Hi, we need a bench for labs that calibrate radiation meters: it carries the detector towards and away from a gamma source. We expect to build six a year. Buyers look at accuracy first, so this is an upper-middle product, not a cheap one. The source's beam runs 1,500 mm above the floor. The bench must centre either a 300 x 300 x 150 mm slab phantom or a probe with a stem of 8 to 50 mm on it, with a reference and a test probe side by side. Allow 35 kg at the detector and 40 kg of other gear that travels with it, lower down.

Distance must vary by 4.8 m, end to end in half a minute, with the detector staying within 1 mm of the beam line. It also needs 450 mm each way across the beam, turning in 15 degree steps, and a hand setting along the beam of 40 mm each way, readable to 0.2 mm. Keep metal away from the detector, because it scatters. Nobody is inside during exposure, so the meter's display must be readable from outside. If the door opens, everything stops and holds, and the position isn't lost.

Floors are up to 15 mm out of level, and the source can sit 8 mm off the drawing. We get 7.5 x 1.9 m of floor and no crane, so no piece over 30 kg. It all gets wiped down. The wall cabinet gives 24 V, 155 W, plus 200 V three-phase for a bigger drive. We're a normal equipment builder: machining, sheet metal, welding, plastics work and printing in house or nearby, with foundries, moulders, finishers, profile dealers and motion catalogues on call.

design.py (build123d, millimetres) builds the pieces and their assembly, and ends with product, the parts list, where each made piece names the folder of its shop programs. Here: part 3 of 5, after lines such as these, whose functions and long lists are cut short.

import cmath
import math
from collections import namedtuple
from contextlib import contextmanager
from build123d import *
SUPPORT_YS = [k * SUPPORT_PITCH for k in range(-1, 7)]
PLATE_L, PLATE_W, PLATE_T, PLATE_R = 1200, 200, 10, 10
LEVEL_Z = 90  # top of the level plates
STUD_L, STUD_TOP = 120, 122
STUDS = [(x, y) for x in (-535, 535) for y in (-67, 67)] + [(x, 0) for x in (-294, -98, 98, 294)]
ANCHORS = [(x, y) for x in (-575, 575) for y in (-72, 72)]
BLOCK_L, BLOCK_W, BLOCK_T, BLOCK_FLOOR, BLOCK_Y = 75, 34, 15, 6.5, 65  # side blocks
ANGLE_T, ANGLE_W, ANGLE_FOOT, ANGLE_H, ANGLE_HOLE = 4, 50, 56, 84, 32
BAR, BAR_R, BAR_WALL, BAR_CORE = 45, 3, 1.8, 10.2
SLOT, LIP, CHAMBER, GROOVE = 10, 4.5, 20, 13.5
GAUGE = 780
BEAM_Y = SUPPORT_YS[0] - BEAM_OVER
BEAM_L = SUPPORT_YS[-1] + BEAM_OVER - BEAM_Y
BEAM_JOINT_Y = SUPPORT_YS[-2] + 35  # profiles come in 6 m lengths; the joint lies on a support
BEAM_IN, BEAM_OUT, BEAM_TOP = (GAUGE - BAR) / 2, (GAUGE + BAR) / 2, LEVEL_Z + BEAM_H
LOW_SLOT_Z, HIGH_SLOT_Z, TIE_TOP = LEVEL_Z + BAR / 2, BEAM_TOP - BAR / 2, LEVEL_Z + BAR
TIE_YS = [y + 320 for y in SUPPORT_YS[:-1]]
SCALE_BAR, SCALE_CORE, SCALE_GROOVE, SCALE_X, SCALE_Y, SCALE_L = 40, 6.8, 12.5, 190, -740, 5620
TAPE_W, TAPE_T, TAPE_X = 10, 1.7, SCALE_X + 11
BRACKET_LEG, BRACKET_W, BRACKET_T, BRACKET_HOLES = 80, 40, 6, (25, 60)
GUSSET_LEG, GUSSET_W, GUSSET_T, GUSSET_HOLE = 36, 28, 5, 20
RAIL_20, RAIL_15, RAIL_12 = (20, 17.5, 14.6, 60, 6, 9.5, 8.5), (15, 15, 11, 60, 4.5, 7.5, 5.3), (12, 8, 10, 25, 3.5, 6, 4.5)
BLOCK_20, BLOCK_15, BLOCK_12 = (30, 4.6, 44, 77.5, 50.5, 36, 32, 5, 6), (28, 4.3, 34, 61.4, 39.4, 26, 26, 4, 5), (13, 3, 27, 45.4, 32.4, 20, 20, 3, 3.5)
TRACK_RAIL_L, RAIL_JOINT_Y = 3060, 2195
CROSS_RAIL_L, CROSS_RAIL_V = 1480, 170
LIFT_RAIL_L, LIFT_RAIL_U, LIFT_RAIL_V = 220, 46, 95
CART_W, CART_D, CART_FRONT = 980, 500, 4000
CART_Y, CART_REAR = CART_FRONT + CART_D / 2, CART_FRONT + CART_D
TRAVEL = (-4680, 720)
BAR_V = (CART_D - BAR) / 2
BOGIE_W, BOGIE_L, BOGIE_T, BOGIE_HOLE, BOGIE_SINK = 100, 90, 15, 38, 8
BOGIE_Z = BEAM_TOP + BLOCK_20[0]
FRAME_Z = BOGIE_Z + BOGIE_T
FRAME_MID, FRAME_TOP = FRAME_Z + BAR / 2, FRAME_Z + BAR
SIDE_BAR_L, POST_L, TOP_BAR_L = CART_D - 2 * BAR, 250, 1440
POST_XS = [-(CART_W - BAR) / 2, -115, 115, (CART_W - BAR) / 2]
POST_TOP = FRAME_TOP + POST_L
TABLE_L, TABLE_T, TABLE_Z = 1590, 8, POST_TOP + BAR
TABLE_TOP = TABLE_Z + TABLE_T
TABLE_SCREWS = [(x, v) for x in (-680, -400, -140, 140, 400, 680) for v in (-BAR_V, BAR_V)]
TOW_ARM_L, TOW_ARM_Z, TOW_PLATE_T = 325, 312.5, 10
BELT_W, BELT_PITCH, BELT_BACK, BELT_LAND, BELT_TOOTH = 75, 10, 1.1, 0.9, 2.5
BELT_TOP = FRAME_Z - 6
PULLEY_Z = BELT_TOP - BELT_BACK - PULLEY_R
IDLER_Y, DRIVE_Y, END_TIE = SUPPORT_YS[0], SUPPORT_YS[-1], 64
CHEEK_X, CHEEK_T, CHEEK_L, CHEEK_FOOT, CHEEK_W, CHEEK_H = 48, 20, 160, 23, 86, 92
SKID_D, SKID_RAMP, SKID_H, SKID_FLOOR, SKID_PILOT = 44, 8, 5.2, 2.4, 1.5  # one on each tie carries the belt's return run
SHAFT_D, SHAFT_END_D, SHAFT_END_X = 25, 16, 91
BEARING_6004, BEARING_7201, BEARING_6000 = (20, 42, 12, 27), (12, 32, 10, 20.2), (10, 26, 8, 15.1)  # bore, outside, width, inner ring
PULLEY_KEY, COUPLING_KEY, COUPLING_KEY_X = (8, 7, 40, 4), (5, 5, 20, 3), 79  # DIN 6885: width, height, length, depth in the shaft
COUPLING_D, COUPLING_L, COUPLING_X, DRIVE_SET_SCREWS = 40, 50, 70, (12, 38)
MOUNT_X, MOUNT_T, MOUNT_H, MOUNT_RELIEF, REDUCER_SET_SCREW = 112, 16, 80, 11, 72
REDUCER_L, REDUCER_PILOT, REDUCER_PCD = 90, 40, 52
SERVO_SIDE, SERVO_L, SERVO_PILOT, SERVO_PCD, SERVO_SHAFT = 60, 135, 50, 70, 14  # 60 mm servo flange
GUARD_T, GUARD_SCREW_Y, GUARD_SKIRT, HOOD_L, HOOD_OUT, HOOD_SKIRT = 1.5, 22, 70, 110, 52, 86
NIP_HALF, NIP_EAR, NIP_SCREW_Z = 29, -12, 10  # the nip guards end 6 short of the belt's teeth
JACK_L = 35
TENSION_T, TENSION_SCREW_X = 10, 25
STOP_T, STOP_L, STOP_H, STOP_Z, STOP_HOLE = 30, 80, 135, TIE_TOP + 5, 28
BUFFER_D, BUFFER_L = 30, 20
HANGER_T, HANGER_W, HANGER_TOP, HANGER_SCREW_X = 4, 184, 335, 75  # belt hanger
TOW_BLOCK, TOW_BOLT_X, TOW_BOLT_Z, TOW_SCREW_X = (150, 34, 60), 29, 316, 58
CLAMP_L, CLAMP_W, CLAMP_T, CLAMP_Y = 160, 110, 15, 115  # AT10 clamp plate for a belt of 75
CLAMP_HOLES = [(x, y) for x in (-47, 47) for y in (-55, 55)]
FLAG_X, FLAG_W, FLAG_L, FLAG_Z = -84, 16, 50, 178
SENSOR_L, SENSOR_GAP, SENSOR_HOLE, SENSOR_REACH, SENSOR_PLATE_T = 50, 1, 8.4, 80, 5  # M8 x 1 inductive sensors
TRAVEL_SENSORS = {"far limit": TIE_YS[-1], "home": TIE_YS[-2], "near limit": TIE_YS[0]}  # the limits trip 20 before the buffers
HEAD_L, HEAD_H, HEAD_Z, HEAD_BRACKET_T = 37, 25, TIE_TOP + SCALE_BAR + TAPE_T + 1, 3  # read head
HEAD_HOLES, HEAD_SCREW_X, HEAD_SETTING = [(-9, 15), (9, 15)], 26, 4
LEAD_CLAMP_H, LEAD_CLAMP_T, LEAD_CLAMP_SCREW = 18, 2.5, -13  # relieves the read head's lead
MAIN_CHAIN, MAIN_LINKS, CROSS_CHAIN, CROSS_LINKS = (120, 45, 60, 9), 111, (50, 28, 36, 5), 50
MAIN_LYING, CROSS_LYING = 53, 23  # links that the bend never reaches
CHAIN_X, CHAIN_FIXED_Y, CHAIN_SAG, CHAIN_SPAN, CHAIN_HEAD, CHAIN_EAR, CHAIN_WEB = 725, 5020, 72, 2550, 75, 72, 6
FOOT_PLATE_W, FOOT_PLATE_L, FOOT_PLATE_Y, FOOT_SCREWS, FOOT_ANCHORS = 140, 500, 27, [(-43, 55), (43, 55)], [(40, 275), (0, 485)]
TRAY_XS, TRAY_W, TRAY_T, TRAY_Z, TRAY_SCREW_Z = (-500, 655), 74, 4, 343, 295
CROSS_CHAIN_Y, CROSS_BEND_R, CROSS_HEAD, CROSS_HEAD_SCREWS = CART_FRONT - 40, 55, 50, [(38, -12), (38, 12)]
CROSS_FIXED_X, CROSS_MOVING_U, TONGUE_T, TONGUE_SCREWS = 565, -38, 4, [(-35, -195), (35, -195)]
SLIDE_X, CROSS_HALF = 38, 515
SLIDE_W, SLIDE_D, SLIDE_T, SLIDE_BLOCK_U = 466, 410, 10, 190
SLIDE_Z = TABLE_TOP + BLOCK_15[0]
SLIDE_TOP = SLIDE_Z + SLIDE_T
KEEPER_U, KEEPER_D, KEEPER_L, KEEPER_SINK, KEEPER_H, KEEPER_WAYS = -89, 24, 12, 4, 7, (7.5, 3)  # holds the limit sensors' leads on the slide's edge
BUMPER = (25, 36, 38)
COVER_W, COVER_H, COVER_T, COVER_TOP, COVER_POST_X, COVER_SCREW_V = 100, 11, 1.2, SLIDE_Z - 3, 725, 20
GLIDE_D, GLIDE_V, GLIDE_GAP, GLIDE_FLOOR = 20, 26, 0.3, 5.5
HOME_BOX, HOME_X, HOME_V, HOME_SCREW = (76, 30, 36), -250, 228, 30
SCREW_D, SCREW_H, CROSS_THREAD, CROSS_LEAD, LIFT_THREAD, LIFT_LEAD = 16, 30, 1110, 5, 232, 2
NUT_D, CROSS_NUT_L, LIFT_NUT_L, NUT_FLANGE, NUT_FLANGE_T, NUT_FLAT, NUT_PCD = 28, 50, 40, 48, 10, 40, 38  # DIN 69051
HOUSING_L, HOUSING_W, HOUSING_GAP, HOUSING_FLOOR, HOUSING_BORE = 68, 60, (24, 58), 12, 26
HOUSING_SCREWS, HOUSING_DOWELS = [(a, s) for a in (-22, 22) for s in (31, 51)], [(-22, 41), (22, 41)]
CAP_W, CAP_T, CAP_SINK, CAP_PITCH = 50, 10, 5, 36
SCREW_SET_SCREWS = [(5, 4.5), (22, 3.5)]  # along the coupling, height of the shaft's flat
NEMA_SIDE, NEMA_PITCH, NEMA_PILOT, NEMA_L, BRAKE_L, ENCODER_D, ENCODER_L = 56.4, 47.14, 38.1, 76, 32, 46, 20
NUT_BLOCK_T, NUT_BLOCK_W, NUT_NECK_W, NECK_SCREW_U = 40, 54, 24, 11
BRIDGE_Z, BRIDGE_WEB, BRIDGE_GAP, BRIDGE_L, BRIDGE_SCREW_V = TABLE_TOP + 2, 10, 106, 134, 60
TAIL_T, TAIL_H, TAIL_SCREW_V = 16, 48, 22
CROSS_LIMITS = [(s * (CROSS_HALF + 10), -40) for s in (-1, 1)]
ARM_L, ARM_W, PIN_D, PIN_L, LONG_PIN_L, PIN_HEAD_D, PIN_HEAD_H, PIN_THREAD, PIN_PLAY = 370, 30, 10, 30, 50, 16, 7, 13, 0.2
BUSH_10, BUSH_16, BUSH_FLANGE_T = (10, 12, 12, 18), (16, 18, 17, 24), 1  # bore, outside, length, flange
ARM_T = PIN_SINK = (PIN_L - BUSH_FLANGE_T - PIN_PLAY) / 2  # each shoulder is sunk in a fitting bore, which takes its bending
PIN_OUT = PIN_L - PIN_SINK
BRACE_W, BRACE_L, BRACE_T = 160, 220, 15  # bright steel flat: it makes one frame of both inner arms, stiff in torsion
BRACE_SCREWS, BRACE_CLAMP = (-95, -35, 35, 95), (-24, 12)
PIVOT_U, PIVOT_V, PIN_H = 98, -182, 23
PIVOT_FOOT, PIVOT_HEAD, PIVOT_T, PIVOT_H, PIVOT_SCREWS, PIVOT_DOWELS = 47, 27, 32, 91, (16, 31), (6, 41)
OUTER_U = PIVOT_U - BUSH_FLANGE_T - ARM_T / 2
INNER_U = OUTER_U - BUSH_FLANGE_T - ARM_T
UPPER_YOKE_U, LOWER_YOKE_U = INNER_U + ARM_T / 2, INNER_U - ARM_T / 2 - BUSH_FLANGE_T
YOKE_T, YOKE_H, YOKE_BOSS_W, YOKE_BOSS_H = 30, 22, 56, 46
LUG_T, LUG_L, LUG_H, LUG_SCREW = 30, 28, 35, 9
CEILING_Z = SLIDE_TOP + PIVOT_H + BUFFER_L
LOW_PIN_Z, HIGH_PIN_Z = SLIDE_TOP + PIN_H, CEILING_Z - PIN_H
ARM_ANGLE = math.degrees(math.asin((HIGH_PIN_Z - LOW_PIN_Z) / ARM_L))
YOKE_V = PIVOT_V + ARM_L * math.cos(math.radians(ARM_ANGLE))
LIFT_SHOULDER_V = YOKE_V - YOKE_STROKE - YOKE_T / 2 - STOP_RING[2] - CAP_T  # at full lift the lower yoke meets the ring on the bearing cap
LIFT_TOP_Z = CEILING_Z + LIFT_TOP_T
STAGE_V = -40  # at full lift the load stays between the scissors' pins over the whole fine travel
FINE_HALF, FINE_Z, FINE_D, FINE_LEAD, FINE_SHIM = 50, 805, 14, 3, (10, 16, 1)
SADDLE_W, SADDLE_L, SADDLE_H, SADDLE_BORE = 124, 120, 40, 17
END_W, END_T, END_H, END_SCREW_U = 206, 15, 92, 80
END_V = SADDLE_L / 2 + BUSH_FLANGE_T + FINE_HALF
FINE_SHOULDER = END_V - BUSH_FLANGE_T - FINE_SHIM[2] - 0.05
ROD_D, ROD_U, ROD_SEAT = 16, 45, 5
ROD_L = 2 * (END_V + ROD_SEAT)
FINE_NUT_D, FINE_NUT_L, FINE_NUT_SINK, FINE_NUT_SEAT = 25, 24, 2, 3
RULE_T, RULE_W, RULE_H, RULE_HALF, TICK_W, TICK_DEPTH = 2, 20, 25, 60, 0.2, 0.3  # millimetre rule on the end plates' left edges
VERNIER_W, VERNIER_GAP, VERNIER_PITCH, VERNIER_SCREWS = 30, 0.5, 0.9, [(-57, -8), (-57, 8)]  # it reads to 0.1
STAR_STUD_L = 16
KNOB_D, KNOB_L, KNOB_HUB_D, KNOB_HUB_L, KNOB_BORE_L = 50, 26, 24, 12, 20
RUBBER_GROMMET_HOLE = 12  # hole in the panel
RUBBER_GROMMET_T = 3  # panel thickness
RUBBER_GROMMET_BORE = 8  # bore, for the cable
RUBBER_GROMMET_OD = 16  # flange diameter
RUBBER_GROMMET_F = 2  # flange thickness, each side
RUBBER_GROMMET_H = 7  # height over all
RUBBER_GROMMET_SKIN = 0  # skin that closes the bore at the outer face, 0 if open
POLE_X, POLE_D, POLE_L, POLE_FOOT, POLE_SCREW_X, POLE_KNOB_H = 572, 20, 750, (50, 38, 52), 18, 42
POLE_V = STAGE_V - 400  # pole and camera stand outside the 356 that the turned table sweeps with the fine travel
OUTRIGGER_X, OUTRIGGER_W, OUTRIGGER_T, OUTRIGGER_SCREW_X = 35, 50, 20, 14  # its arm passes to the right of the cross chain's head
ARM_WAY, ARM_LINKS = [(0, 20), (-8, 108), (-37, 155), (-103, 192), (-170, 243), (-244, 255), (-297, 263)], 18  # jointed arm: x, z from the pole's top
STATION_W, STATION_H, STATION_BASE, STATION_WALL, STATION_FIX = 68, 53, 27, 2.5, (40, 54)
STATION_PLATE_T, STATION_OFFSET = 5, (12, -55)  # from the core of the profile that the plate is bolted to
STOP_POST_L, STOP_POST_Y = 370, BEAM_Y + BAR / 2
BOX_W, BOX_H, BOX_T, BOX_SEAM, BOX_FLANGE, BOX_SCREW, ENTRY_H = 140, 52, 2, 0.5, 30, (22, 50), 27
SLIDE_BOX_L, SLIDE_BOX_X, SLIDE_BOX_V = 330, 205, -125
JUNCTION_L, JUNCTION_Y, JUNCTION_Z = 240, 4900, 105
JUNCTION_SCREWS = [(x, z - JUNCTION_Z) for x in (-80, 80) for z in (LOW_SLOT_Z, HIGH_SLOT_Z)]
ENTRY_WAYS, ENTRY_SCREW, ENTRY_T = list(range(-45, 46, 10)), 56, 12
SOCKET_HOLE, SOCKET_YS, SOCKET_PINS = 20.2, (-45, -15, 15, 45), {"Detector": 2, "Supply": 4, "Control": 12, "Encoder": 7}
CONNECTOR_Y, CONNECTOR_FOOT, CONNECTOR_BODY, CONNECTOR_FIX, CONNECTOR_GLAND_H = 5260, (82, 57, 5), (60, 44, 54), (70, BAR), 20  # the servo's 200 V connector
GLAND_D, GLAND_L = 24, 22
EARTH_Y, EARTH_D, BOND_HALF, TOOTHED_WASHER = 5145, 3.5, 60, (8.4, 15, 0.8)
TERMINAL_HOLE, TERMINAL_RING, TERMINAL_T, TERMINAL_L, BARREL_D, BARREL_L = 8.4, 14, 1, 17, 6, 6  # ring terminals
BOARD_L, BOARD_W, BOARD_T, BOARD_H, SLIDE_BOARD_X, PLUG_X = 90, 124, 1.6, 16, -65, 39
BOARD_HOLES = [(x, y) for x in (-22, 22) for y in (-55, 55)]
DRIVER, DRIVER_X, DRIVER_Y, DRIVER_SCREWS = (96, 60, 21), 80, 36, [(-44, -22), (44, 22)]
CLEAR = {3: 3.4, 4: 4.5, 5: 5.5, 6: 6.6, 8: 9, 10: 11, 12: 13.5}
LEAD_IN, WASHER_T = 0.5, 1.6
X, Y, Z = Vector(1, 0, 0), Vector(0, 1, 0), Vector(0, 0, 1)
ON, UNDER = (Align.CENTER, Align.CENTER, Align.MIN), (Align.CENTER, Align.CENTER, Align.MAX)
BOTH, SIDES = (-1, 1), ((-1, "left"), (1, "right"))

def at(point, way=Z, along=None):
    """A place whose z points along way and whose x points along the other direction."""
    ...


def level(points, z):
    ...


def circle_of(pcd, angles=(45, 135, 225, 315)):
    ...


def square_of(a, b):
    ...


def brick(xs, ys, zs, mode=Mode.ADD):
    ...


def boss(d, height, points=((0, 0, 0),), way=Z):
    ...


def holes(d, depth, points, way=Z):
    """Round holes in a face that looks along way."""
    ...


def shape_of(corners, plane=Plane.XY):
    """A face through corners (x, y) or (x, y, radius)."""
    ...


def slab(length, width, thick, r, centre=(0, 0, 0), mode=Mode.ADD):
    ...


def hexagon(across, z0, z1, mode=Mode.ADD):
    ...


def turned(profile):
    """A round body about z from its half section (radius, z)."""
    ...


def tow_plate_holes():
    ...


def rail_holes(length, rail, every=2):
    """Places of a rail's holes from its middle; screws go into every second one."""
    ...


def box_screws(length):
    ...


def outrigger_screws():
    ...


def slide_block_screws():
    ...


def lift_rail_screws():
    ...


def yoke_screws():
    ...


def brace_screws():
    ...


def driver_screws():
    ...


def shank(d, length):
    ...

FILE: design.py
def make_scale_tape():
    with BuildPart() as tape:
        Box(TAPE_W, SCALE_L - 20, TAPE_T, align=ON)
    return tape.part


def make_read_head():
    with BuildPart() as head:
        slab(TAPE_W, HEAD_L, HEAD_H, 1.5)
        holes(3, 8, [(TAPE_W / 2, y, z) for y, z in HEAD_HOLES], X)
    return head.part


def make_cable_clamp():
    with BuildPart() as clamp:
        slab(26, 16, LEAD_CLAMP_T, 2, (-7, 0, 0))
        slab(12, 16, LEAD_CLAMP_H + 6, 2)
        holes(5, 16, [(0, 8, LEAD_CLAMP_H)], Y)
        holes(CLEAR[4], LEAD_CLAMP_T, [(LEAD_CLAMP_SCREW, 0, LEAD_CLAMP_T)])
    return clamp.part


def make_cable_keeper():
    with BuildPart() as keeper:
        turned([(0, 0), (KEEPER_D / 2, 0), (KEEPER_D / 2, KEEPER_L, 2), (0, KEEPER_L)])
        holes(CLEAR[4], KEEPER_L, [(0, 0, KEEPER_L)])
        holes(8, KEEPER_SINK, [(0, 0, KEEPER_L)])
        holes(3.2, KEEPER_D, [(KEEPER_D / 2, KEEPER_H, z) for z in KEEPER_WAYS], X)
    return keeper.part


def make_rubber_grommet_grommet():
    with BuildPart() as grommet:
        with Locations((0, 0, RUBBER_GROMMET_F / 2), (0, 0, -RUBBER_GROMMET_T - RUBBER_GROMMET_F / 2)):
            Cylinder(RUBBER_GROMMET_OD / 2, RUBBER_GROMMET_F)
        fillet(grommet.edges(), 0.4 * RUBBER_GROMMET_F)
        with Locations((0, 0, -RUBBER_GROMMET_T / 2)):
            Cylinder(RUBBER_GROMMET_HOLE / 2, RUBBER_GROMMET_T)  # the groove that the panel sits in
        with Locations((0, 0, RUBBER_GROMMET_F - RUBBER_GROMMET_SKIN)):
            Cylinder(RUBBER_GROMMET_BORE / 2, RUBBER_GROMMET_H - RUBBER_GROMMET_SKIN, align=(Align.CENTER, Align.CENTER, Align.MAX), mode=Mode.SUBTRACT)
        rims = grommet.edges().filter_by(GeomType.CIRCLE).filter_by(lambda e: abs(e.radius - RUBBER_GROMMET_BORE / 2) < 0.01).sort_by(Axis.Z)
        fillet(rims[:1] if RUBBER_GROMMET_SKIN else rims, 0.2 * RUBBER_GROMMET_F)
    return grommet.part


def make_limit_sensor():  # the sensing face is at the origin
    with BuildPart() as sensor:
        turned([(0, 0), (3.3, 0), (4, -0.7), (4, -SENSOR_L), (2.5, -SENSOR_L - 3), (0, -SENSOR_L - 3)])
    return sensor.part


def make_home_sensor():
    with BuildPart() as sensor:
        slab(*HOME_BOX, 3)
        screws = [(s * HOME_SCREW, 0, HOME_BOX[2]) for s in BOTH]
        holes(CLEAR[4], HOME_BOX[2], screws)
        holes(8, 12, screws)
        holes(6, 1, [(0, -HOME_BOX[1] / 2, HOME_BOX[2] - 5)], -Y)  # window
    return sensor.part


def make_stepper_driver():
    length, width, height = DRIVER
    with BuildPart() as driver:
        slab(length, width, 3, 2)
        slab(length - 16, width, height, 2)
        for s in BOTH:
            brick((s * 28, s * 40), (-12, 12), (height, height + 9))  # keyed plugs
        holes(CLEAR[3], 3, level(DRIVER_SCREWS, 3))
    return driver.part


def make_cable_entry():  # the rubber inserts that grip each cable are left out
    with BuildPart() as strip:
        slab(2 * ENTRY_SCREW + 12, 22, ENTRY_T, 3)
        holes(7.2, ENTRY_T, [(a, 0, ENTRY_T) for a in ENTRY_WAYS])
        holes(CLEAR[4], ENTRY_T, [(s * ENTRY_SCREW, 0, ENTRY_T) for s in BOTH])
    return strip.part


def make_socket(pins):  # M20 x 1, as GX20; the panel's back is at z = 0
    with BuildPart() as socket:
        turned([(0, -8.5), (10, -8.5), (10, -2.5), (12, -2.5), (12, 0), (10, 0), (10, 13), (8.5, 13), (8.5, 2), (0, 2)])
        boss(1.6, 8, level(circle_of(11, [k * 360 / pins for k in range(pins)]), 2))
        brick((-1, 1), (7.5, 9), (2, 13))  # key
    return socket.part


def make_motor_connector():  # its locking lever is left off
    length, width, height = CONNECTOR_BODY
    pins = level(square_of(20, 12), height - 14)
    with BuildPart() as housing:
        slab(*CONNECTOR_FOOT, 4)
        slab(*CONNECTOR_BODY, 5)
        slab(length - 8, width - 8, -14, 3, (0, 0, height), Mode.SUBTRACT)
        boss(2.5, 12, pins[:1])  # earth makes first and breaks last
        boss(2.5, 9, pins[1:])
        holes(CLEAR[5], CONNECTOR_FOOT[2], level(square_of(*CONNECTOR_FIX), CONNECTOR_FOOT[2]))
        for s, d in zip(BOTH, (EARTH_D, 7)):
            boss(GLAND_D, GLAND_L, [(s * length / 2, 0, CONNECTOR_GLAND_H)], s * X)
            holes(d + 0.2, GLAND_L, [(s * (length / 2 + GLAND_L), 0, CONNECTOR_GLAND_H)], s * X)
    return housing.part


def make_earth_lug():
    mouth = [(TERMINAL_L, 0, BARREL_D / 2 + 0.1)]
    with BuildPart() as terminal:
        boss(TERMINAL_RING, TERMINAL_T)
        brick((0, TERMINAL_L - 4), (-2.5, 2.5), (0, TERMINAL_T))
        boss(BARREL_D, BARREL_L, mouth, -X)
        holes(EARTH_D + 0.2, BARREL_L, mouth, X)
        holes(TERMINAL_HOLE, TERMINAL_T, [(0, 0, TERMINAL_T)])
    return terminal.part


def station_shell(low, high, floor):
    inside = STATION_W - 2 * STATION_WALL
    slab(STATION_W, STATION_W, high - low, 6, (0, 0, low))
    slab(inside, inside, high - low - STATION_WALL, 3.5, (0, 0, low + floor), Mode.SUBTRACT)


def make_stop_station():
    gland = Vector(0, -STATION_W / 2, STATION_BASE / 2)
    with BuildPart() as station:
        station_shell(0, STATION_BASE, STATION_WALL)
        holes(CLEAR[4], STATION_WALL, level(square_of(*STATION_FIX), STATION_WALL))
        boss(GLAND_D, GLAND_L, [gland], -Y)
        holes(6.2, GLAND_L + STATION_WALL, [gland - Y * GLAND_L], -Y)
    return station.part


def make_stop_lid():
    with BuildPart() as lid:
        station_shell(STATION_BASE, STATION_H, 0)
        holes(22.2, STATION_WALL, [(0, 0, STATION_H)])
    return lid.part


def make_stop_button():
    with BuildPart() as button:
        turned([(0, -42), (11.1, -42), (11.1, 0), (14.75, 0), (14.75, 11), (11, 11), (11, 20), (20, 22), (20, 36, 4), (0, 39)])
    return button.part


def make_jointed_arm():
    (x, z), count = ARM_WAY[-1], ARM_LINKS
    with BuildPart() as arm:
        with BuildLine(mode=Mode.PRIVATE):
            way = Spline(*[(a, 0, b) for a, b in ARM_WAY], tangents=(Z, -X))
        joints = [way @ (k / count) for k in range(count + 1)]
        step = way.length / count
        link = Solid.revolve(shape_of([(0, -9), (10, -9), (16.5, 0, 8), (9, step - 8), (8, step - 4), (0, step - 4)], Plane.XZ).face(), 360, Axis.Z)
        with Locations(*[at(a, b - a, Y) for a, b in zip(joints, joints[1:])]):
            add(link)
        turned(shank(12, 12) + [(0, 0)])
        hexagon(21, 0, 13)
        boss(22, 16, [(x + 8, 0, z)], -X)
        boss(6, 8, [(x - 8, 0, z)], -X)
    return arm.part


def make_camera():  # origin at the mounting thread; it looks along -z
    with BuildPart() as camera:
        slab(56, 46, 70, 6, (-28, 0, -15))
        boss(34, 30, [(-34, 0, -15)], -Z)
        holes(26, 3, [(-34, 0, -45)], -Z)
        holes(6, 10, [(0, 0, 0)], X)
    return camera.part


# ======== Where each copy stands, which body carries it, and how it gets there
PLACES, BODIES, ORDER, JOINS = {}, {"track": []}, [], []
BENCHES = [ORDER]
TABLE, SLIDE = Pos(0, CART_Y), Pos(SLIDE_X, CART_Y)
JUNCTION = at((BEAM_OUT, JUNCTION_Y, JUNCTION_Z), X)
SLIDE_BOX = TABLE * Pos(SLIDE_BOX_X, SLIDE_BOX_V, TABLE_Z - BOX_H)
CROSS_SCREW = TABLE * at((CROSS_THREAD / 2, 0, TABLE_Z - SCREW_H), -X)
LIFT_SCREW = SLIDE * at((0, LIFT_SHOULDER_V, SLIDE_TOP + SCREW_H), Y, -X)
STAGE = SLIDE * Pos(0, STAGE_V)
BRACE = SLIDE * Pos(0, (PIVOT_V + YOKE_V) / 2, (LOW_PIN_Z + HIGH_PIN_Z) / 2) * Rot(-ARM_ANGLE, 0, 0) * Pos(0, 0, ARM_W / 2)
CONNECTOR = at((BEAM_OUT, CONNECTOR_Y, LEVEL_Z + BAR), X)
STOP_ENDS = {"post": (Pos(-GAUGE / 2, STOP_POST_Y, BEAM_TOP + STOP_POST_L), 1),  # a profile's end, and the way that it faces
             **{side: (at((s * TOP_BAR_L / 2, CART_Y + BAR_V, POST_TOP + BAR / 2), X, -Z), s) for s, side in SIDES}}
STATIONS = {name: end * at((*STATION_OFFSET, s * STATION_PLATE_T), s * Z, s * X) for name, (end, s) in STOP_ENDS.items()}
POLE = TABLE * Pos(POLE_X, POLE_V, TABLE_TOP + OUTRIGGER_T)
CAMERA = POLE * Pos(ARM_WAY[-1][0] - 8, 0, POLE_L + ARM_WAY[-1][1]) * Rot(45, 0, 0)
Chain = namedtuple("Chain", "frame sizes links lying bodies axis foot head radius sag least_radius")  # foot, head: pivots as along + height * j
CHAINS = {
    "Main": Chain(at((CHAIN_X, 0, 0), X), MAIN_CHAIN, MAIN_LINKS, MAIN_LYING, ("track", "cart"), "travel", complex(CHAIN_FIXED_Y, MAIN_CHAIN[1] / 2),
                  complex(CART_FRONT - CHAIN_HEAD, TOW_ARM_Z), (TOW_ARM_Z - MAIN_CHAIN[1] / 2) / 2, CHAIN_SAG, 115),
    "Cross": Chain(at((0, CROSS_CHAIN_Y, 0), -Y), CROSS_CHAIN, CROSS_LINKS, CROSS_LYING, ("cart", "slide"), "cross", complex(CROSS_FIXED_X, TRAY_Z + TRAY_T + CROSS_CHAIN[1] / 2 + 0.5),
                   complex(SLIDE_X + CROSS_MOVING_U, SLIDE_Z - TONGUE_T - CROSS_CHAIN[1] / 2 - 0.5), CROSS_BEND_R, 0, 50),
}


def on(frame, points):
    return [(frame * Pos(Vector(p))).position for p in points]


def numbers(vector):
    return [round(c, 4) for c in Vector(vector)]


def facing(point, s):
    """A place as drawn (s = 1) or turned half round (s = -1)."""
    return at(point, Z, s * X)


def place(piece, body, places):
    first = len(PLACES.setdefault(piece, []))
    PLACES[piece] += [p if isinstance(p, Location) else Pos(Vector(p)) for p in places]
    names = [f"{piece}-{k + 1}" for k in range(first, len(PLACES[piece]))]
    BODIES.setdefault(body, []).extend(names)
    return names


def put(names, way=Z, travel=150, **how):
    moves = {"path": [numbers(move) for move in way]} if isinstance(way, list) else {"from": numbers(way), "travel": travel}
    BENCHES[-1].append({"put": names, **moves, **how})
    return names


def fit(piece, body, places, way=Z, travel=150, **how):
    return put(place(piece, body, places), way, travel, **how)


def join(kind, names, others):
    JOINS.extend([a, b, kind] for a, b in zip(names, others * len(names)))


@contextmanager
def aside(name, way=Z, travel=150):
    """A group that is built on the bench and then fitted as one."""
    BENCHES.append([])
    yield
    ORDER.append({"group": name, "steps": BENCHES.pop()})
    put(["@" + name], way, travel)


def screws(d, length, body, points, way=Z, kind="Screw", room=15, **how):
    return fit(f"{kind} M{d}x{length}", body, [at(p, way) for p in points], way, length + room, **how)


def washers(piece, thick, body, points, way):
    fit(piece, body, [at(p, way) for p in points], way, 20)
    return [Vector(p) + way * thick for p in points]


def slot_nuts(d, body, points, way, slot):
    for p in points:
        fit(f"Hammer nut M{d}", body, [at(Vector(p) - way * LIP, way, slot)], way, 20, turn={"at": numbers(p), "axis": numbers(way), "angle": 90})


def slot_screws(d, length, grip, body, points, way, kind="Screw", room=15):
    return screws(d, length, body, [Vector(p) + way * grip for p in points], way, kind, room)


def washed_screws(d, length, grip, body, points, way):
    screws(d, length, body, washers(f"Washer M{d}", WASHER_T, body, [Vector(p) + way * grip for p in points], way), way)


def brackets(piece, body, corners, a, b, nuts=2):
    """Brackets with their legs along a and b, screwed into both slots."""
    wall, spots, d = (BRACKET_T, BRACKET_HOLES, 8) if piece == "Corner bracket" else (GUSSET_T, [GUSSET_HOLE], 6)
    legs = [([Vector(c) + slot * s for c in corners for s in spots], way, slot) for slot, way in ((a, b), (b, a))]
    for leg in legs[:nuts]:
        slot_nuts(d, body, *leg)
    fit(piece, body, [at(c, a.cross(b), a) for c in corners], a.cross(b) * (-1 if a.cross(b).Z < 0 else 1), 100)
    for points, way, _ in legs:
        slot_screws(d, 16, wall, body, points, way, room=80)


def bearing(piece, fixed, turning, where, way, travel=80):
    return put(place(f"{piece} inner ring", turning, [where]) + place(f"{piece} outer ring", fixed, [where]), way, travel)


def sensors(body, faces, way, behind, before=()):
    """Threaded sensors, each with a nut behind its plate and, in a plain hole, one before it."""
    fit("Limit sensor", body, [at(p, way) for p in faces], way if before else -way, 70)
    for nuts, side in ((behind, -way), (before, way)):
        if nuts:
            fit("Sensor nut", body, [at(p, side) for p in nuts], side, 45)

def lay_supports():
    rows = lambda points, z: [(x, y + dy, z) for y in SUPPORT_YS for x, dy in points]
    fit("Floor plate", "track", rows([(0, 0)], 0))
    fit("Chain foot plate", "track", [(CHAIN_X, CHAIN_FIXED_Y, 0)])
    fit("Floor anchor", "track", rows(ANCHORS, 0) + on(Pos(CHAIN_X, CHAIN_FIXED_Y), FOOT_ANCHORS))
    fit("Levelling stud", "track", rows(STUDS, STUD_TOP))
    fit("Flange nut", "track", rows(STUDS, PLATE_T))
    fit("Flange nut", "track", [at(p, -Z) for p in rows(STUDS, LEVEL_Z - PLATE_T)])
    fit("Level plate", "track", rows([(0, 0)], LEVEL_Z - PLATE_T))
    fit("Flange nut", "track", rows(STUDS, LEVEL_Z))
    for s in BOTH:
        fit("Beam", "track", [at((s * GAUGE / 2, BEAM_Y, LEVEL_Z + BAR), Y)])
        fit("Short beam", "track", [at((s * GAUGE / 2, BEAM_JOINT_Y, LEVEL_Z + BAR), Y)])
        blocks = rows([(s * (BEAM_OUT + BLOCK_L / 2), k * BLOCK_Y) for k in BOTH], LEVEL_Z)
        fit("Side block", "track", blocks)
        slot_screws(8, 16, BLOCK_FLOOR, "track", blocks, Z)
        slot = rows([(s * BEAM_OUT, 0)], HIGH_SLOT_Z)
        slot_nuts(8, "track", slot, s * X, Y)
        fit("Beam angle", "track", [facing(p, s) for p in rows([(s * BEAM_OUT, 0)], LEVEL_Z)])
        washed_screws(8, 16, ANGLE_T, "track", rows([(s * (BEAM_OUT + ANGLE_HOLE), 0)], LEVEL_Z), Z)
        slot_screws(8, 16, ANGLE_T, "track", slot, s * X)


def lay_ladder():
    ends = lambda s: [y + s * END_TIE for y in (IDLER_Y, DRIVE_Y)]
    fit("Tie", "track", [at((-BEAM_IN, y, LOW_SLOT_Z), X) for y in TIE_YS + ends(-1) + ends(1)])
    for s in BOTH:
        for k, ys in ((-1, TIE_YS + ends(-1)), (1, ends(1))):
            brackets("Corner bracket", "track", [(s * BEAM_IN, y + k * BAR / 2, LOW_SLOT_Z) for y in ys], -s * X, k * Y)
    beam = fit("Scale beam", "track", [at((SCALE_X, SCALE_Y, TIE_TOP + SCALE_BAR / 2), Y)])
    for s in BOTH:
        fit("Hammer nut M6", "track", [at((SCALE_X + s * (SCALE_BAR / 2 - LIP), y, TIE_TOP + GUSSET_HOLE), s * X) for y in TIE_YS], Y, BEAM_L)
        brackets("Gusset", "track", [(SCALE_X + s * SCALE_BAR / 2, y, TIE_TOP) for y in TIE_YS], s * X, Z, 1)
    join("glue", fit("Scale tape", "track", [(TAPE_X, SCALE_Y + SCALE_L / 2, TIE_TOP + SCALE_BAR)]), beam)
    rails = on(Pos(0, RAIL_JOINT_Y, BEAM_TOP), square_of(GAUGE, TRACK_RAIL_L))
    slot = [p + Y * y for p in rails for y in rail_holes(TRACK_RAIL_L, RAIL_20)]
    slot_nuts(5, "track", slot, Z, Y)
    for p in rails:
        fit("Track rail", "track", [at(p, Z, Y)])
    slot_screws(5, 20, RAIL_20[1] - RAIL_20[6], "track", slot, Z)
    slot = [(0, y, TIE_TOP) for y in TIE_YS]
    slot_nuts(4, "track", slot, Z, X)
    fit("Belt skid", "track", slot)
    slot_screws(4, 12, SKID_FLOOR, "track", slot, Z, "Button screw")
    slot = [(FLAG_X, y, TIE_TOP) for y in TRAVEL_SENSORS.values()]
    slot_nuts(8, "track", slot, Z, X)
    fit("Sensor plate", "track", slot)
    washed_screws(8, 16, SENSOR_PLATE_T, "track", slot, Z)
    spots = [(FLAG_X, y - SENSOR_REACH) for y in TRAVEL_SENSORS.values()]
    sensors("track", level(spots, FLAG_Z - SENSOR_GAP), Z, level(spots, TIE_TOP), level(spots, TIE_TOP + SENSOR_PLATE_T))


def build_cart_frame():
    front = CART_Y - BAR_V
    fit("Cart bar", "cart", [at((-CART_W / 2, front, FRAME_MID), X, Y)])
    for s, side in SIDES:
        with aside(side + " side bar with bolts", s * X):
            fit("Side bar", "cart", [at((s * GAUGE / 2, CART_FRONT + BAR, FRAME_MID), Y)])
            for k in BOTH:
                fit("Frame bolt", "cart", [at((s * GAUGE / 2, CART_Y + k * (SIDE_BAR_L / 2 + LIP), FRAME_MID), k * Y)], k * Y, 45)
    fit("Cart bar", "cart", [at((CART_W / 2, CART_Y + BAR_V, FRAME_MID), -X, -Y)], X, CART_W + 50)
    posts = [(x, CART_Y + k * BAR_V) for k in BOTH for x in sorted(POST_XS, key=abs)]
    for n, (x, y) in enumerate(posts, 1):
        with aside(f"post {n} with bolt", X * math.copysign(1, x), CART_W / 2):
            fit("Post", "cart", [(x, y, FRAME_TOP)])
            fit("Frame bolt", "cart", [at((x, y, FRAME_TOP - LIP), -Z)], -Z, 45)
    for n, (s, k) in enumerate(square_of(2, 2), 1):
        bogie = facing((s * GAUGE / 2, CART_Y + k * (CART_D - BOGIE_L) / 2, BOGIE_Z), -k)
        slot = on(bogie, [(a * BOGIE_HOLE, (BAR - BOGIE_L) / 2, BOGIE_T) for a in BOTH])
        slot_nuts(8, "cart", slot, -Z, X)
        with aside(f"bogie {n}", -Z):
            fit("Track block", "cart", [bogie * at((0, 0, -BLOCK_20[0]), Z, Y)])
            fit("Bogie plate", "cart", [bogie])
            screws(5, 12, "cart", on(bogie, level(square_of(BLOCK_20[6], BLOCK_20[5]), BOGIE_T - BOGIE_SINK)))
        slot_screws(8, 25, BOGIE_T, "cart", slot, -Z)
    slot = [(s * TOW_SCREW_X, front, FRAME_TOP) for s in BOTH]
    slot_nuts(8, "cart", slot, Z, X)
    fit("Tow block", "cart", [(0, CART_FRONT, FRAME_TOP)], -Y)
    slot_screws(8, 70, TOW_BLOCK[2], "cart", slot, Z)
    fit("Tow arm", "cart", [at((CART_W / 2, front, TOW_ARM_Z), X)], X)
    plate = at((CART_W / 2, CART_FRONT + BAR + TOW_PLATE_T, TOW_ARM_Z), -Y)
    slot = on(plate, level(tow_plate_holes(), TOW_PLATE_T))
    slot_nuts(8, "cart", slot[:2], Y, Z)
    slot_nuts(8, "cart", slot[2:], Y, X)
    fit("Tow plate", "cart", [plate], X, 400)
    slot_screws(8, 20, TOW_PLATE_T, "cart", slot, Y)
    fit("Top bar", "cart", [at((-TOP_BAR_L / 2, CART_Y + k * BAR_V, POST_TOP + BAR / 2), X) for k in BOTH])
    for s in BOTH:
        brackets("Gusset", "cart", [(x + s * BAR / 2, y, POST_TOP) for x, y in posts], s * X, -Z)
    bracket = Vector(TAPE_X + TAPE_W / 2, front, FRAME_Z)
    slot_nuts(6, "cart", [bracket + X * HEAD_SCREW_X], -Z, X)
    fit("Head bracket", "cart", [bracket], -Z)
    slot_screws(6, 12, HEAD_BRACKET_T, "cart", [bracket + X * HEAD_SCREW_X], -Z, "Button screw")
    fit("Read head", "cart", [(TAPE_X, front, HEAD_Z)], -Z)
    screws(3, 10, "cart", [(bracket.X + HEAD_BRACKET_T, front + y, HEAD_Z + z) for y, z in HEAD_HOLES], X)
    clamp = at((TAPE_X, CART_FRONT + BAR, FRAME_MID), Y)
    slot = on(clamp, [(LEAD_CLAMP_SCREW, 0)])
    slot_nuts(4, "cart", slot, Y, X)
    fit("Cable clamp", "cart", [clamp], Y, 60)
    slot_screws(4, 12, LEAD_CLAMP_T, "cart", slot, Y)


def build_servo(axis):
    flange = axis * Pos(0, 0, MOUNT_X + MOUNT_T)
    fit("Motor mount", "track", [(MOUNT_X, DRIVE_Y, TIE_TOP)])
    put(place("Reducer case", "track", [flange]) + place("Reducer output", "drive pulley", [flange]) + place("Reducer input", "servo rotor", [flange]), X)
    screws(5, 25, "track", on(axis, level(circle_of(REDUCER_PCD), MOUNT_X)), -X)
    servo = flange * Pos(0, 0, REDUCER_L) * Rot(0, 180, 0)
    put(place("Servo case", "track", [servo]) + place("Servo rotor", "servo rotor", [servo]), X)
    screws(5, 16, "track", on(servo, level(circle_of(SERVO_PCD), -7)), X)
    screws(5, 6, "servo rotor", on(flange, [(0, SERVO_SHAFT / 2 - 1 + 6, REDUCER_SET_SCREW)]), Z, "Set screw", 40)


def build_belt_end(body, y, outward):
    axis, driven = at((0, y, PULLEY_Z), X), outward > 0
    feet = on(Pos(0, y, TIE_TOP), square_of(2 * CHEEK_X + CHEEK_T, 2 * END_TIE) + [(MOUNT_X + MOUNT_T / 2, s * END_TIE) for s in BOTH if driven])
    slot_nuts(8, "track", feet, Z, X)
    with aside(body + " unit"):
        shaft = fit("Drive shaft" if driven else "Idler shaft", body, [axis])
        fit("Pulley key", body, [(0, y, PULLEY_Z + SHAFT_D / 2 - PULLEY_KEY[3])])
        fit("Pulley", body, [axis], -X)
        screws(5, 16, body, [(0, y, PULLEY_Z + SHAFT_D / 2 - PULLEY_KEY[3] + PULLEY_KEY[1] + 16)], Z, "Set screw")
        for s in BOTH:
            inner, _ = bearing("Pulley bearing", "track", body, at((s * CHEEK_X, y, PULLEY_Z), s * X), s * X)
            join("press", [inner], shaft)
            fit("Bearing cheek", "track", [facing((s * CHEEK_X, y, TIE_TOP), s)], s * X)
        guard = at((0, y - outward * CHEEK_W / 2, PULLEY_Z), -outward * Y, outward * X)
        fit("Nip guard", "track", [guard], -outward * Y)
        screws(4, 8, "track", on(guard, [(s * (CHEEK_X + CHEEK_T / 2), NIP_SCREW_Z, GUARD_T) for s in BOTH]), -outward * Y, "Button screw")
        if driven:
            fit("Coupling key", body, [(COUPLING_KEY_X, y, PULLEY_Z + SHAFT_END_D / 2 - COUPLING_KEY[3])])
            fit("Drive coupling", body, [axis * Pos(0, 0, COUPLING_X)], X)
            with aside("geared servo", X):
                build_servo(axis)
            screws(5, 8, body, on(axis, [(0, d / 2 + 2 + 8, COUPLING_X + z) for d, z in zip((SHAFT_END_D, SERVO_SHAFT), DRIVE_SET_SCREWS)]), Z, "Set screw", 40)
    washed_screws(8, 35, CHEEK_FOOT, "track", feet, Z)


def fit_belt():
    BENCHES[-1].append({"put": place("Belt", "track", [at((-BELT_W / 2, IDLER_Y, PULLEY_Z), X)]), "in_place": "threaded"})
    slot = [Vector(s * HANGER_SCREW_X, CART_FRONT, FRAME_MID) for s in BOTH]
    slot_nuts(8, "cart", slot, -Y, X)
    fit("Belt hanger", "cart", [(0, CART_FRONT, BELT_TOP)], [-220 * Y, 400 * Z])
    fit("Limit flag", "cart", [at(slot[0] - Y * HANGER_T, -Y)], [-70 * Y, 400 * Z])
    slot_screws(8, 20, 2 * HANGER_T, "cart", slot[:1], -Y)
    slot_screws(8, 16, HANGER_T, "cart", slot[1:], -Y)
    bolts = washers("Washer M12", 2.5, "cart", [(s * TOW_BOLT_X, CART_FRONT - HANGER_T, TOW_BOLT_Z) for s in BOTH], -Y)
    screws(12, 25, "cart", bolts, -Y, "Bolt")
    clamp = Pos(0, CART_FRONT + CLAMP_Y, BELT_TOP - BELT_BACK - BELT_LAND)
    fit("Belt clamp", "cart", [clamp], [-10 * Z, 125 * X, 100 * Y, 400 * Z])
    screws(8, 35, "cart", on(clamp, level(CLAMP_HOLES, -CLAMP_T)), -Z)
    fit("Nylon nut M8", "cart", on(clamp, level(CLAMP_HOLES, BELT_LAND + BELT_BACK + HANGER_T)))
    face = IDLER_Y + END_TIE + BAR / 2
    slot = [(s * TENSION_SCREW_X, face, LOW_SLOT_Z) for s in BOTH]
    slot_nuts(8, "track", slot, Y, X)
    fit("Tension plate", "track", [at((0, face, LOW_SLOT_Z), Y, -X)], Y, 100)
    slot_screws(8, 20, TENSION_T, "track", slot, Y)
    jacks = [Vector(s * (CHEEK_X + CHEEK_T / 2), 0, TIE_TOP + CHEEK_FOOT / 2) for s in BOTH]
    fit("Nut M8", "track", [at(p + Y * (face + TENSION_T), Y) for p in jacks])
    screws(8, JACK_L, "track", [p + Y * (IDLER_Y + CHEEK_L / 2 + JACK_L) for p in jacks], Y)
    for y, outward in ((IDLER_Y, -1), (DRIVE_Y, 1)):
        guard = facing((0, y, TIE_TOP + CHEEK_H), outward)
        fit("Pulley guard", "track", [guard])
        screws(4, 8, "track", on(guard, level(square_of(2 * CHEEK_X + CHEEK_T, 2 * GUARD_SCREW_Y), GUARD_T)), Z, "Button screw")
    guard = Pos(MOUNT_X, DRIVE_Y, TIE_TOP + MOUNT_H)
    fit("Coupling guard", "track", [guard])
    screws(4, 8, "track", on(guard, [(MOUNT_T / 2, s * GUARD_SCREW_Y / 2, GUARD_T) for s in BOTH]), Z, "Button screw")


def fit_end_stops():
    for k, y in ((-1, CART_FRONT + TRAVEL[0] - BUFFER_L), (1, CART_REAR + TRAVEL[1] + BUFFER_L)):
        for s in BOTH:
            x, slot = s * (BEAM_IN - STOP_T / 2), [(s * BEAM_IN, y + k * (STOP_L / 2 + a * STOP_HOLE), HIGH_SLOT_Z) for a in BOTH]
            slot_nuts(8, "track", slot, -s * X, Y)
            fit("End stop", "track", [facing((x, y, STOP_Z), k)])
            slot_screws(8, 40, STOP_T, "track", slot, -s * X)
            fit("Buffer", "track", [at((x, y, FRAME_MID), -k * Y)], -k * Y, 40)


def fit_board(piece, body, box, board):
    up = board.z_axis.direction
    join("press", fit("Standoff", body, [board * Pos(x, y, -BOARD_H) for x, y in BOARD_HOLES], -up, 30), box)
    fit(piece, body, [board], up)
    screws(3, 6, body, on(board, level(BOARD_HOLES, BOARD_T)), up)


def fit_entry(body, box, frame, x):
    entry = frame * at((x, 0, ENTRY_H), X * math.copysign(1, x))
    out, pair = entry.z_axis.direction, lambda z: on(entry, [(s * ENTRY_SCREW, 0, z) for s in BOTH])
    join("press", fit("Clinch nut", body, [at(p, -out) for p in pair(-BOX_T)], [-10 * out, 60 * frame.z_axis.direction]), box)
    fit("Cable entry", body, [entry], out)
    screws(4, 16, body, pair(ENTRY_T), out)


def fit_junction_box():
    slot = on(JUNCTION, JUNCTION_SCREWS)
    slot_nuts(6, "track", slot, X, Y)
    with aside("junction box", X, 450):
        box = fit("Junction box", "track", [JUNCTION])
        for name, y in zip(SOCKET_PINS, SOCKET_YS):
            socket = JUNCTION * at((BOX_T - JUNCTION_L / 2, y, ENTRY_H), -X)
            fit(name + " socket", "track", [socket], [18 * Y, 60 * X])
            fit("Socket nut", "track", [socket * Pos(0, 0, BOX_T)], -Y)
        fit_board("Cart board", "track", box, JUNCTION * Pos(0, 0, BOARD_H))
        fit_entry("track", box, JUNCTION, JUNCTION_L / 2)
        join("press", fit("Clinch nut", "track", [at(p, -X) for p in on(JUNCTION, level(box_screws(JUNCTION_L), BOX_H - BOX_T))], -X), box)
    slot_screws(6, 12, BOX_T, "track", slot, X, "Button screw")
    fit("Junction lid", "track", [JUNCTION * Pos(0, 0, BOX_H)], X, 400)
    screws(4, 8, "track", on(JUNCTION, level(box_screws(JUNCTION_L), BOX_H + BOX_T)), X, "Button screw")


def earth_screw(point, way, toward):
    """One lug to a screw, on a toothed washer that bites through the anodising."""
    slot_nuts(8, "track", [point], way, Y)
    seat, = washers("Toothed washer", TOOTHED_WASHER[2], "track", [point], way)
    fit("Earth lug", "track", [at(seat, way, toward)], way, 40)
    washed_screws(8, 16, TERMINAL_T, "track", [seat], way)


def fit_motor_connector():
    slot = on(CONNECTOR, square_of(*CONNECTOR_FIX))
    slot_nuts(5, "track", slot, X, Y)
    fit("Motor connector", "track", [CONNECTOR], X, 400)
    slot_screws(5, 16, CONNECTOR_FOOT[2], "track", slot, X, room=60)
    earth_screw((BEAM_OUT, EARTH_Y, HIGH_SLOT_Z), X, Y)
    for s, k in square_of(2, 2):
        earth_screw((s * BEAM_IN, BEAM_JOINT_Y + k * BOND_HALF, LOW_SLOT_Z), -s * X, -k * Y)


def fit_stop_buttons():
    fit("Stop post", "track", [(-GAUGE / 2, STOP_POST_Y, BEAM_TOP)])
    brackets("Corner bracket", "track", [(-GAUGE / 2, STOP_POST_Y + BAR / 2, BEAM_TOP)], Y, Z)
    for name, (end, s) in STOP_ENDS.items():
        body, station, way = "track" if name == "post" else "cart", STATIONS[name], s * end.z_axis.direction
        fit("Station plate", body, [end * Pos(0, 0, s * STATION_PLATE_T / 2)], way)
        slot_screws(12, 25, STATION_PLATE_T, body, [end.position], way, "Bolt", 80)
        fit("Stop station", body, [station], way)
        screws(4, 8, body, on(station, level(square_of(*STATION_FIX), STATION_WALL)), way, "Button screw", 80)
        put(place("Stop lid", body, [station]) + place("Stop button", body, [station * Pos(0, 0, STATION_H)]), way)


def fit_screw_housing(frame, body, screw, bed):
    way, off = frame.z_axis.direction, frame.y_axis.direction
    dowels = on(frame, [(a, HOUSING_FLOOR - SCREW_H, -s) for a, s in HOUSING_DOWELS])
    join("press", fit("Dowel 5x20", body, [at(p, -off) for p in dowels], off), bed)
    with aside(screw + " housing", off):
        fit("Screw housing", body, [frame])
        for k in (2, 1):
            bearing("Thrust bearing", body, screw, frame * Pos(0, 0, -k * BEARING_7201[2]), way)
        fit("Bearing cap", body, [frame], way)
        screws(4, 12, body, on(frame, level(square_of(CAP_PITCH, CAP_PITCH), CAP_T - CAP_SINK)), way)
    screws(6, 20, body, on(frame, [(a, HOUSING_FLOOR - SCREW_H, -s) for a, s in HOUSING_SCREWS]), off)


def fit_stepper(frame, body, screw, motor):
    back = -frame.z_axis.direction
    fit("Lock nut", screw, [frame * at((0, 0, -2 * BEARING_7201[2]), -Z)], back, 300)
    hub = frame * at((0, 0, 26 - HOUSING_GAP[1]), -Z, -X)
    fit("Screw coupling", screw, [hub], back, 300)
    flange = frame * Pos(0, 0, -HOUSING_L)
    put(place(motor + " case", body, [flange]) + place(motor + " rotor", screw, [flange]), [40 * back, 200 * frame.y_axis.direction])
    screws(4, 12, body, on(flange, level(square_of(NEMA_PITCH, NEMA_PITCH), -5)), back)
    screws(5, 8, screw, on(hub, [(0, flat + 8, z) for z, flat in SCREW_SET_SCREWS]), frame.y_axis.direction, "Set screw", 25)


def build_table():
    table = fit("Table", "cart", [TABLE * Pos(0, 0, TABLE_Z)])
    fit_screw_housing(CROSS_SCREW, "cart", "cross screw", table)
    nut = SLIDE * at((-NUT_BLOCK_T / 2, 0, TABLE_Z - SCREW_H), X)
    with aside("cross screw and nut block", [-55 * X, -120 * Z]):
        put(place("Cross screw", "cross screw", [CROSS_SCREW]) + place("Cross nut", "slide", [nut]))
        fit("Nut block", "slide", [nut], X, 620)
        screws(5, 20, "slide", on(nut, level(circle_of(NUT_PCD), -NUT_FLANGE_T)), -X)
    tail = CROSS_SCREW * Pos(0, 0, CROSS_THREAD)
    bearing("Tail bearing", "cart", "cross screw", tail, -X, 260)
    join("snap", fit("Circlip", "cross screw", [tail * Pos(0, 0, BEARING_6000[2] + 0.05)], -X, 260), ["Cross screw-1"])
    fit("Tail block", "cart", [tail], -X, 260)
    screws(6, 55, "cart", on(tail, [(s * TAIL_SCREW_V, TAIL_H - SCREW_H, TAIL_T / 2) for s in BOTH]), -Z)
    fit_stepper(CROSS_SCREW, "cart", "cross screw", "Cross motor")
    sensors("cart", on(TABLE, level(CROSS_LIMITS, BRIDGE_Z - SENSOR_GAP)), Z, on(TABLE, level(CROSS_LIMITS, TABLE_Z)))
    with aside("slide box", -Z):
        box = fit("Slide box", "cart", [SLIDE_BOX])
        fit_board("Slide board", "cart", box, SLIDE_BOX * Pos(SLIDE_BOARD_X, 0, BOARD_H))
        join("press", fit("Driver stud", "cart", on(SLIDE_BOX, driver_screws()), -Z, 30), box)
        fit("Stepper driver", "cart", on(SLIDE_BOX, [(DRIVER_X, s * DRIVER_Y, BOX_T) for s in BOTH]))
        fit("Nylon nut M3", "cart", on(SLIDE_BOX, level(driver_screws(), BOX_T + 3)))
        for s in BOTH:
            fit_entry("cart", box, SLIDE_BOX, s * SLIDE_BOX_L / 2)
    screws(4, 8, "cart", on(SLIDE_BOX, level(box_screws(SLIDE_BOX_L), BOX_H - BOX_T)), -Z, "Button screw")


def fit_table():
    slot = on(TABLE, level(TABLE_SCREWS, TABLE_Z))
    slot_nuts(6, "cart", slot + on(POLE, level(outrigger_screws(), -OUTRIGGER_T - TABLE_T)), Z, X)
    with aside("table with cross drive"):
        build_table()
    slot_screws(6, 20, TABLE_T, "cart", slot, Z, "Button screw")
    rails = on(TABLE, [(0, s * CROSS_RAIL_V, TABLE_TOP) for s in BOTH])
    fit("Cross rail", "cart", rails)
    slot_screws(4, 16, RAIL_15[1] - RAIL_15[6], "cart", [p + X * x for p in rails for x in rail_holes(CROSS_RAIL_L, RAIL_15)], Z)
    fit("Cross block", "slide", on(SLIDE, level(square_of(2 * SLIDE_BLOCK_U, 2 * CROSS_RAIL_V), TABLE_TOP)), X, 1000)
    fit("Bridge", "slide", [SLIDE * Pos(0, 0, BRIDGE_Z)])
    screws(6, 20, "slide", on(SLIDE, [(s * NECK_SCREW_U, 0, BRIDGE_Z + BRIDGE_WEB - 3) for s in BOTH]))
    glides = on(SLIDE, [(0, s * GLIDE_V, BRIDGE_Z + BRIDGE_WEB) for s in BOTH])
    fit("Cover glide", "slide", glides)
    slot_screws(4, 12, GLIDE_FLOOR, "slide", glides, Z)
    fit("Cover post", "cart", on(TABLE, [(s * COVER_POST_X, 0, TABLE_TOP) for s in BOTH]))
    fit("Slot cover", "cart", [TABLE * Pos(0, 0, COVER_TOP)])
    screws(4, 30, "cart", on(TABLE, level(square_of(2 * COVER_POST_X, 2 * COVER_SCREW_V), COVER_TOP)), Z, "Button screw")
    bumpers = on(TABLE, [(s * (CROSS_HALF + (SLIDE_W + BUMPER[0]) / 2), s * CROSS_RAIL_V, TABLE_TOP) for s in BOTH])
    fit("Slide bumper", "cart", bumpers)
    slot_screws(6, 35, BUMPER[2] - 10, "cart", [p + Y * s * BUMPER[1] / 4 for p in bumpers for s in BOTH], Z)
    home = TABLE * Pos(HOME_X, HOME_V, TABLE_TOP)
    fit("Home sensor", "cart", [home])
    screws(4, 30, "cart", on(home, [(s * HOME_SCREW, 0, HOME_BOX[2] - 12) for s in BOTH]), Z, "Button screw")


def fit_slide():
    with aside("slide plate with pivots"):
        plate = fit("Slide plate", "slide", [SLIDE * Pos(0, 0, SLIDE_Z)])
        join("press", fit("Dowel 5x20", "slide", on(SLIDE, [(s * (PIVOT_U + u), PIVOT_V, SLIDE_Z) for s in BOTH for u in PIVOT_DOWELS])), plate)
        fit("Pivot block", "slide", [SLIDE * facing((s * PIVOT_U, PIVOT_V, SLIDE_TOP), s) for s in BOTH])
        screws(6, 20, "slide", on(SLIDE, [(s * (PIVOT_U + u), PIVOT_V, SLIDE_Z) for s in BOTH for u in PIVOT_SCREWS]), -Z)
        fit("Chain tongue", "slide", [SLIDE * Pos(0, 0, SLIDE_Z - TONGUE_T)], -Z)
        screws(4, 12, "slide", on(SLIDE, level(TONGUE_SCREWS, SLIDE_Z - TONGUE_T)), -Z)
    screws(4, 14, "slide", on(SLIDE, level(slide_block_screws(), SLIDE_TOP)))
    screws(5, 12, "slide", on(SLIDE, level(square_of(2 * NECK_SCREW_U, 2 * BRIDGE_SCREW_V), SLIDE_TOP - 6)))
    fit("Lift rail", "slide", [SLIDE * at((s * LIFT_RAIL_U, LIFT_RAIL_V, SLIDE_TOP), Z, Y) for s in BOTH])
    slot_screws(3, 10, RAIL_12[1] - RAIL_12[6], "slide", on(SLIDE, level(lift_rail_screws(), SLIDE_TOP)), Z)
    fit("Lift block", "lower yoke", [SLIDE * at((s * LIFT_RAIL_U, YOKE_V, SLIDE_TOP), Z, Y) for s in BOTH], [55 * Y, 150 * Z])
    fit_screw_housing(LIFT_SCREW, "slide", "lift screw", plate)
    join("glue", fit("Stop ring", "slide", [LIFT_SCREW * Pos(0, 0, CAP_T)], Y, 250), ["Bearing cap-2"])
    fit("Lower yoke", "lower yoke", [SLIDE * at((0, YOKE_V + YOKE_T / 2, SLIDE_TOP + BLOCK_12[0]), -Y)])
    screws(3, 25, "lower yoke", on(SLIDE * Pos(0, YOKE_V), level(yoke_screws(), SLIDE_TOP + BLOCK_12[0] + YOKE_H)))
    nut = SLIDE * at((0, YOKE_V + YOKE_T / 2, SLIDE_TOP + SCREW_H), -Y)
    put(place("Lift screw", "lift screw", [LIFT_SCREW]) + place("Lift nut", "lower yoke", [nut]), [280 * Y, 150 * Z])
    screws(5, 20, "lower yoke", on(nut, level(circle_of(NUT_PCD), -NUT_FLANGE_T)), Y)
    fit_stepper(LIFT_SCREW, "slide", "lift screw", "Lift motor")


def build_fine_stage():
    stage = STAGE * Pos(0, 0, FINE_Z)
    saddle = fit("Saddle", "saddle", [stage])
    for k in BOTH:
        join("press", fit("Bush 16", "saddle", [stage * at((s * ROD_U, k * SADDLE_L / 2, 0), k * Y) for s in BOTH], k * Y), saddle)
    nut = stage * at((0, SADDLE_L / 2 - FINE_NUT_L - FINE_NUT_SINK, 0), Y)
    put(place("Fine screw", "fine screw", [stage * at((0, 0, 0), -Y)]) + place("Fine nut", "saddle", [nut]), Y, 250)
    screws(5, 8, "saddle", on(nut, [(0, FINE_NUT_D / 2 - FINE_NUT_SEAT + 8, FINE_NUT_L / 2)]), -Z, "Set screw")
    fit("Guide rod", "lift top", [stage * at((s * ROD_U, -ROD_L / 2, 0), Y) for s in BOTH], Y, 280)
    for k, name in zip(BOTH, ("front", "rear")):
        fit("Shim ring", "fine screw", [stage * at((0, k * FINE_SHOULDER, 0), k * Y)], k * Y, 60)
        with aside(name + " end plate", k * Y):
            plate = fit("End plate", "lift top", [STAGE * at((0, k * (END_V + END_T), LIFT_TOP_Z), -k * Y, k * X)])
            join("press", fit("Bush 10", "lift top", [stage * at((0, k * END_V, 0), -k * Y)], -k * Y), plate)
        ends = washers("Rod washer", 2, "lift top", on(stage, [(s * ROD_U, k * (END_V + END_T), 0) for s in BOTH]), k * Y)
        screws(8, 25, "lift top", ends, k * Y, "Button screw")
    knob = stage * at((0, -END_V - END_T - 1, 0), -Y)
    fit("Fine knob", "fine screw", [knob], -Y)
    screws(5, 8, "fine screw", on(knob, [(0, KNOB_HUB_D / 2, KNOB_HUB_L / 2)]), Z, "Set screw")
    fit("Star knob", "fine clamp", [stage * at((-ROD_U - ROD_D / 2 - STAR_STUD_L, 0, 0), -X)], -X)
    rule = STAGE * at((-END_W / 2, 0, LIFT_TOP_Z + RULE_H + RULE_W / 2), -X, -Y)
    fit("Fine rule", "lift top", [rule], -X)
    screws(4, 8, "lift top", on(rule, [(k * (END_V + END_T / 2), -RULE_W / 2, RULE_T) for k in BOTH]), -X, "Button screw")
    fit("Vernier", "saddle", [rule * Pos(0, VERNIER_GAP)], -X)
    screws(4, 8, "saddle", on(stage, level(VERNIER_SCREWS, -SADDLE_H / 2 - RULE_T)), -Z, "Button screw", 60)


def scissor_pins(s):
    """The shoulder screws of one side: what holds each, and the face from which it stands out."""
    middle = ((PIVOT_V + YOKE_V) / 2, (LOW_PIN_Z + HIGH_PIN_Z) / 2)
    return {"lift top": SLIDE * at((s * LOWER_YOKE_U, PIVOT_V, HIGH_PIN_Z), s * X), "lower yoke": SLIDE * at((s * LOWER_YOKE_U, YOKE_V, LOW_PIN_Z), s * X),
            "middle": SLIDE * at((s * UPPER_YOKE_U, *middle), s * X), "upper yoke": SLIDE * at((s * UPPER_YOKE_U, YOKE_V, HIGH_PIN_Z), s * X),
            "slide": SLIDE * at((s * PIVOT_U, PIVOT_V, LOW_PIN_Z), -s * X)}


def fit_pin(body, face, travel=150):
    return fit("Shoulder screw", body, [face * Pos(0, 0, -PIN_SINK)], face.z_axis.direction, travel)


def fit_pin_nut(body, end, way):
    seat, = washers("Washer M8", WASHER_T, body, [end], way)
    fit("Nylon nut M8", body, [at(seat, way)], [16 * way, 150 * Z])


def bushed_arm(arm, body, s, u, tilt, eyes):
    pins = scissor_pins(s)
    middle = pins["middle"].position
    bar = fit(arm, body, [at((SLIDE_X + s * u, middle.Y, middle.Z), s * X, s * Y) * Rot(0, 0, s * tilt)])
    for eye in eyes:
        join("press", fit("Bush 10", body, [pins[eye] * at((0, 0, BUSH_FLANGE_T), -Z)], -pins[eye].z_axis.direction, 30), bar)


def fit_scissors():
    """Every pin goes in from outside."""
    for s, side in SIDES:
        pins = scissor_pins(s)
        with aside(side + " outer arm with bushes"):
            bushed_arm("Outer arm", side + " outer arm", s, OUTER_U, ARM_ANGLE, ("middle", "upper yoke", "slide"))
        end = pins["slide"] * at((0, 0, PIN_OUT), -Z)
        fit("Long shoulder screw", "slide", [end], s * X, 800)
        fit_pin_nut("slide", end.position, -s * X)
        with aside(side + " inner arm with lug"):
            bushed_arm("Inner arm", "inner arms", s, INNER_U, -ARM_ANGLE, ("lift top", "lower yoke"))
            fit("Pivot lug", "lift top", [SLIDE * facing((s * (LOWER_YOKE_U - LUG_T / 2), PIVOT_V, CEILING_Z), s)], -s * X)
            fit_pin("lift top", pins["lift top"])
        fit_pin("lower yoke", pins["lower yoke"], 800)
        fit_pin("inner arms", pins["middle"], 800)
        fit_pin_nut("inner arms", pins["middle"].position - X * s * PIN_SINK, -s * X)
    clamp, up = BRACE * at((*BRACE_CLAMP, 0), -Z, -Y), BRACE.z_axis.direction
    with aside("brace with cable clamp"):
        fit("Arm brace", "inner arms", [BRACE])
        fit("Cable clamp", "inner arms", [clamp], -up)
        screws(4, 12, "inner arms", on(clamp, [(LEAD_CLAMP_SCREW, 0, LEAD_CLAMP_T)]), -up, room=30)
    screws(5, 25, "inner arms", on(BRACE, level(brace_screws(), BRACE_T)), up)
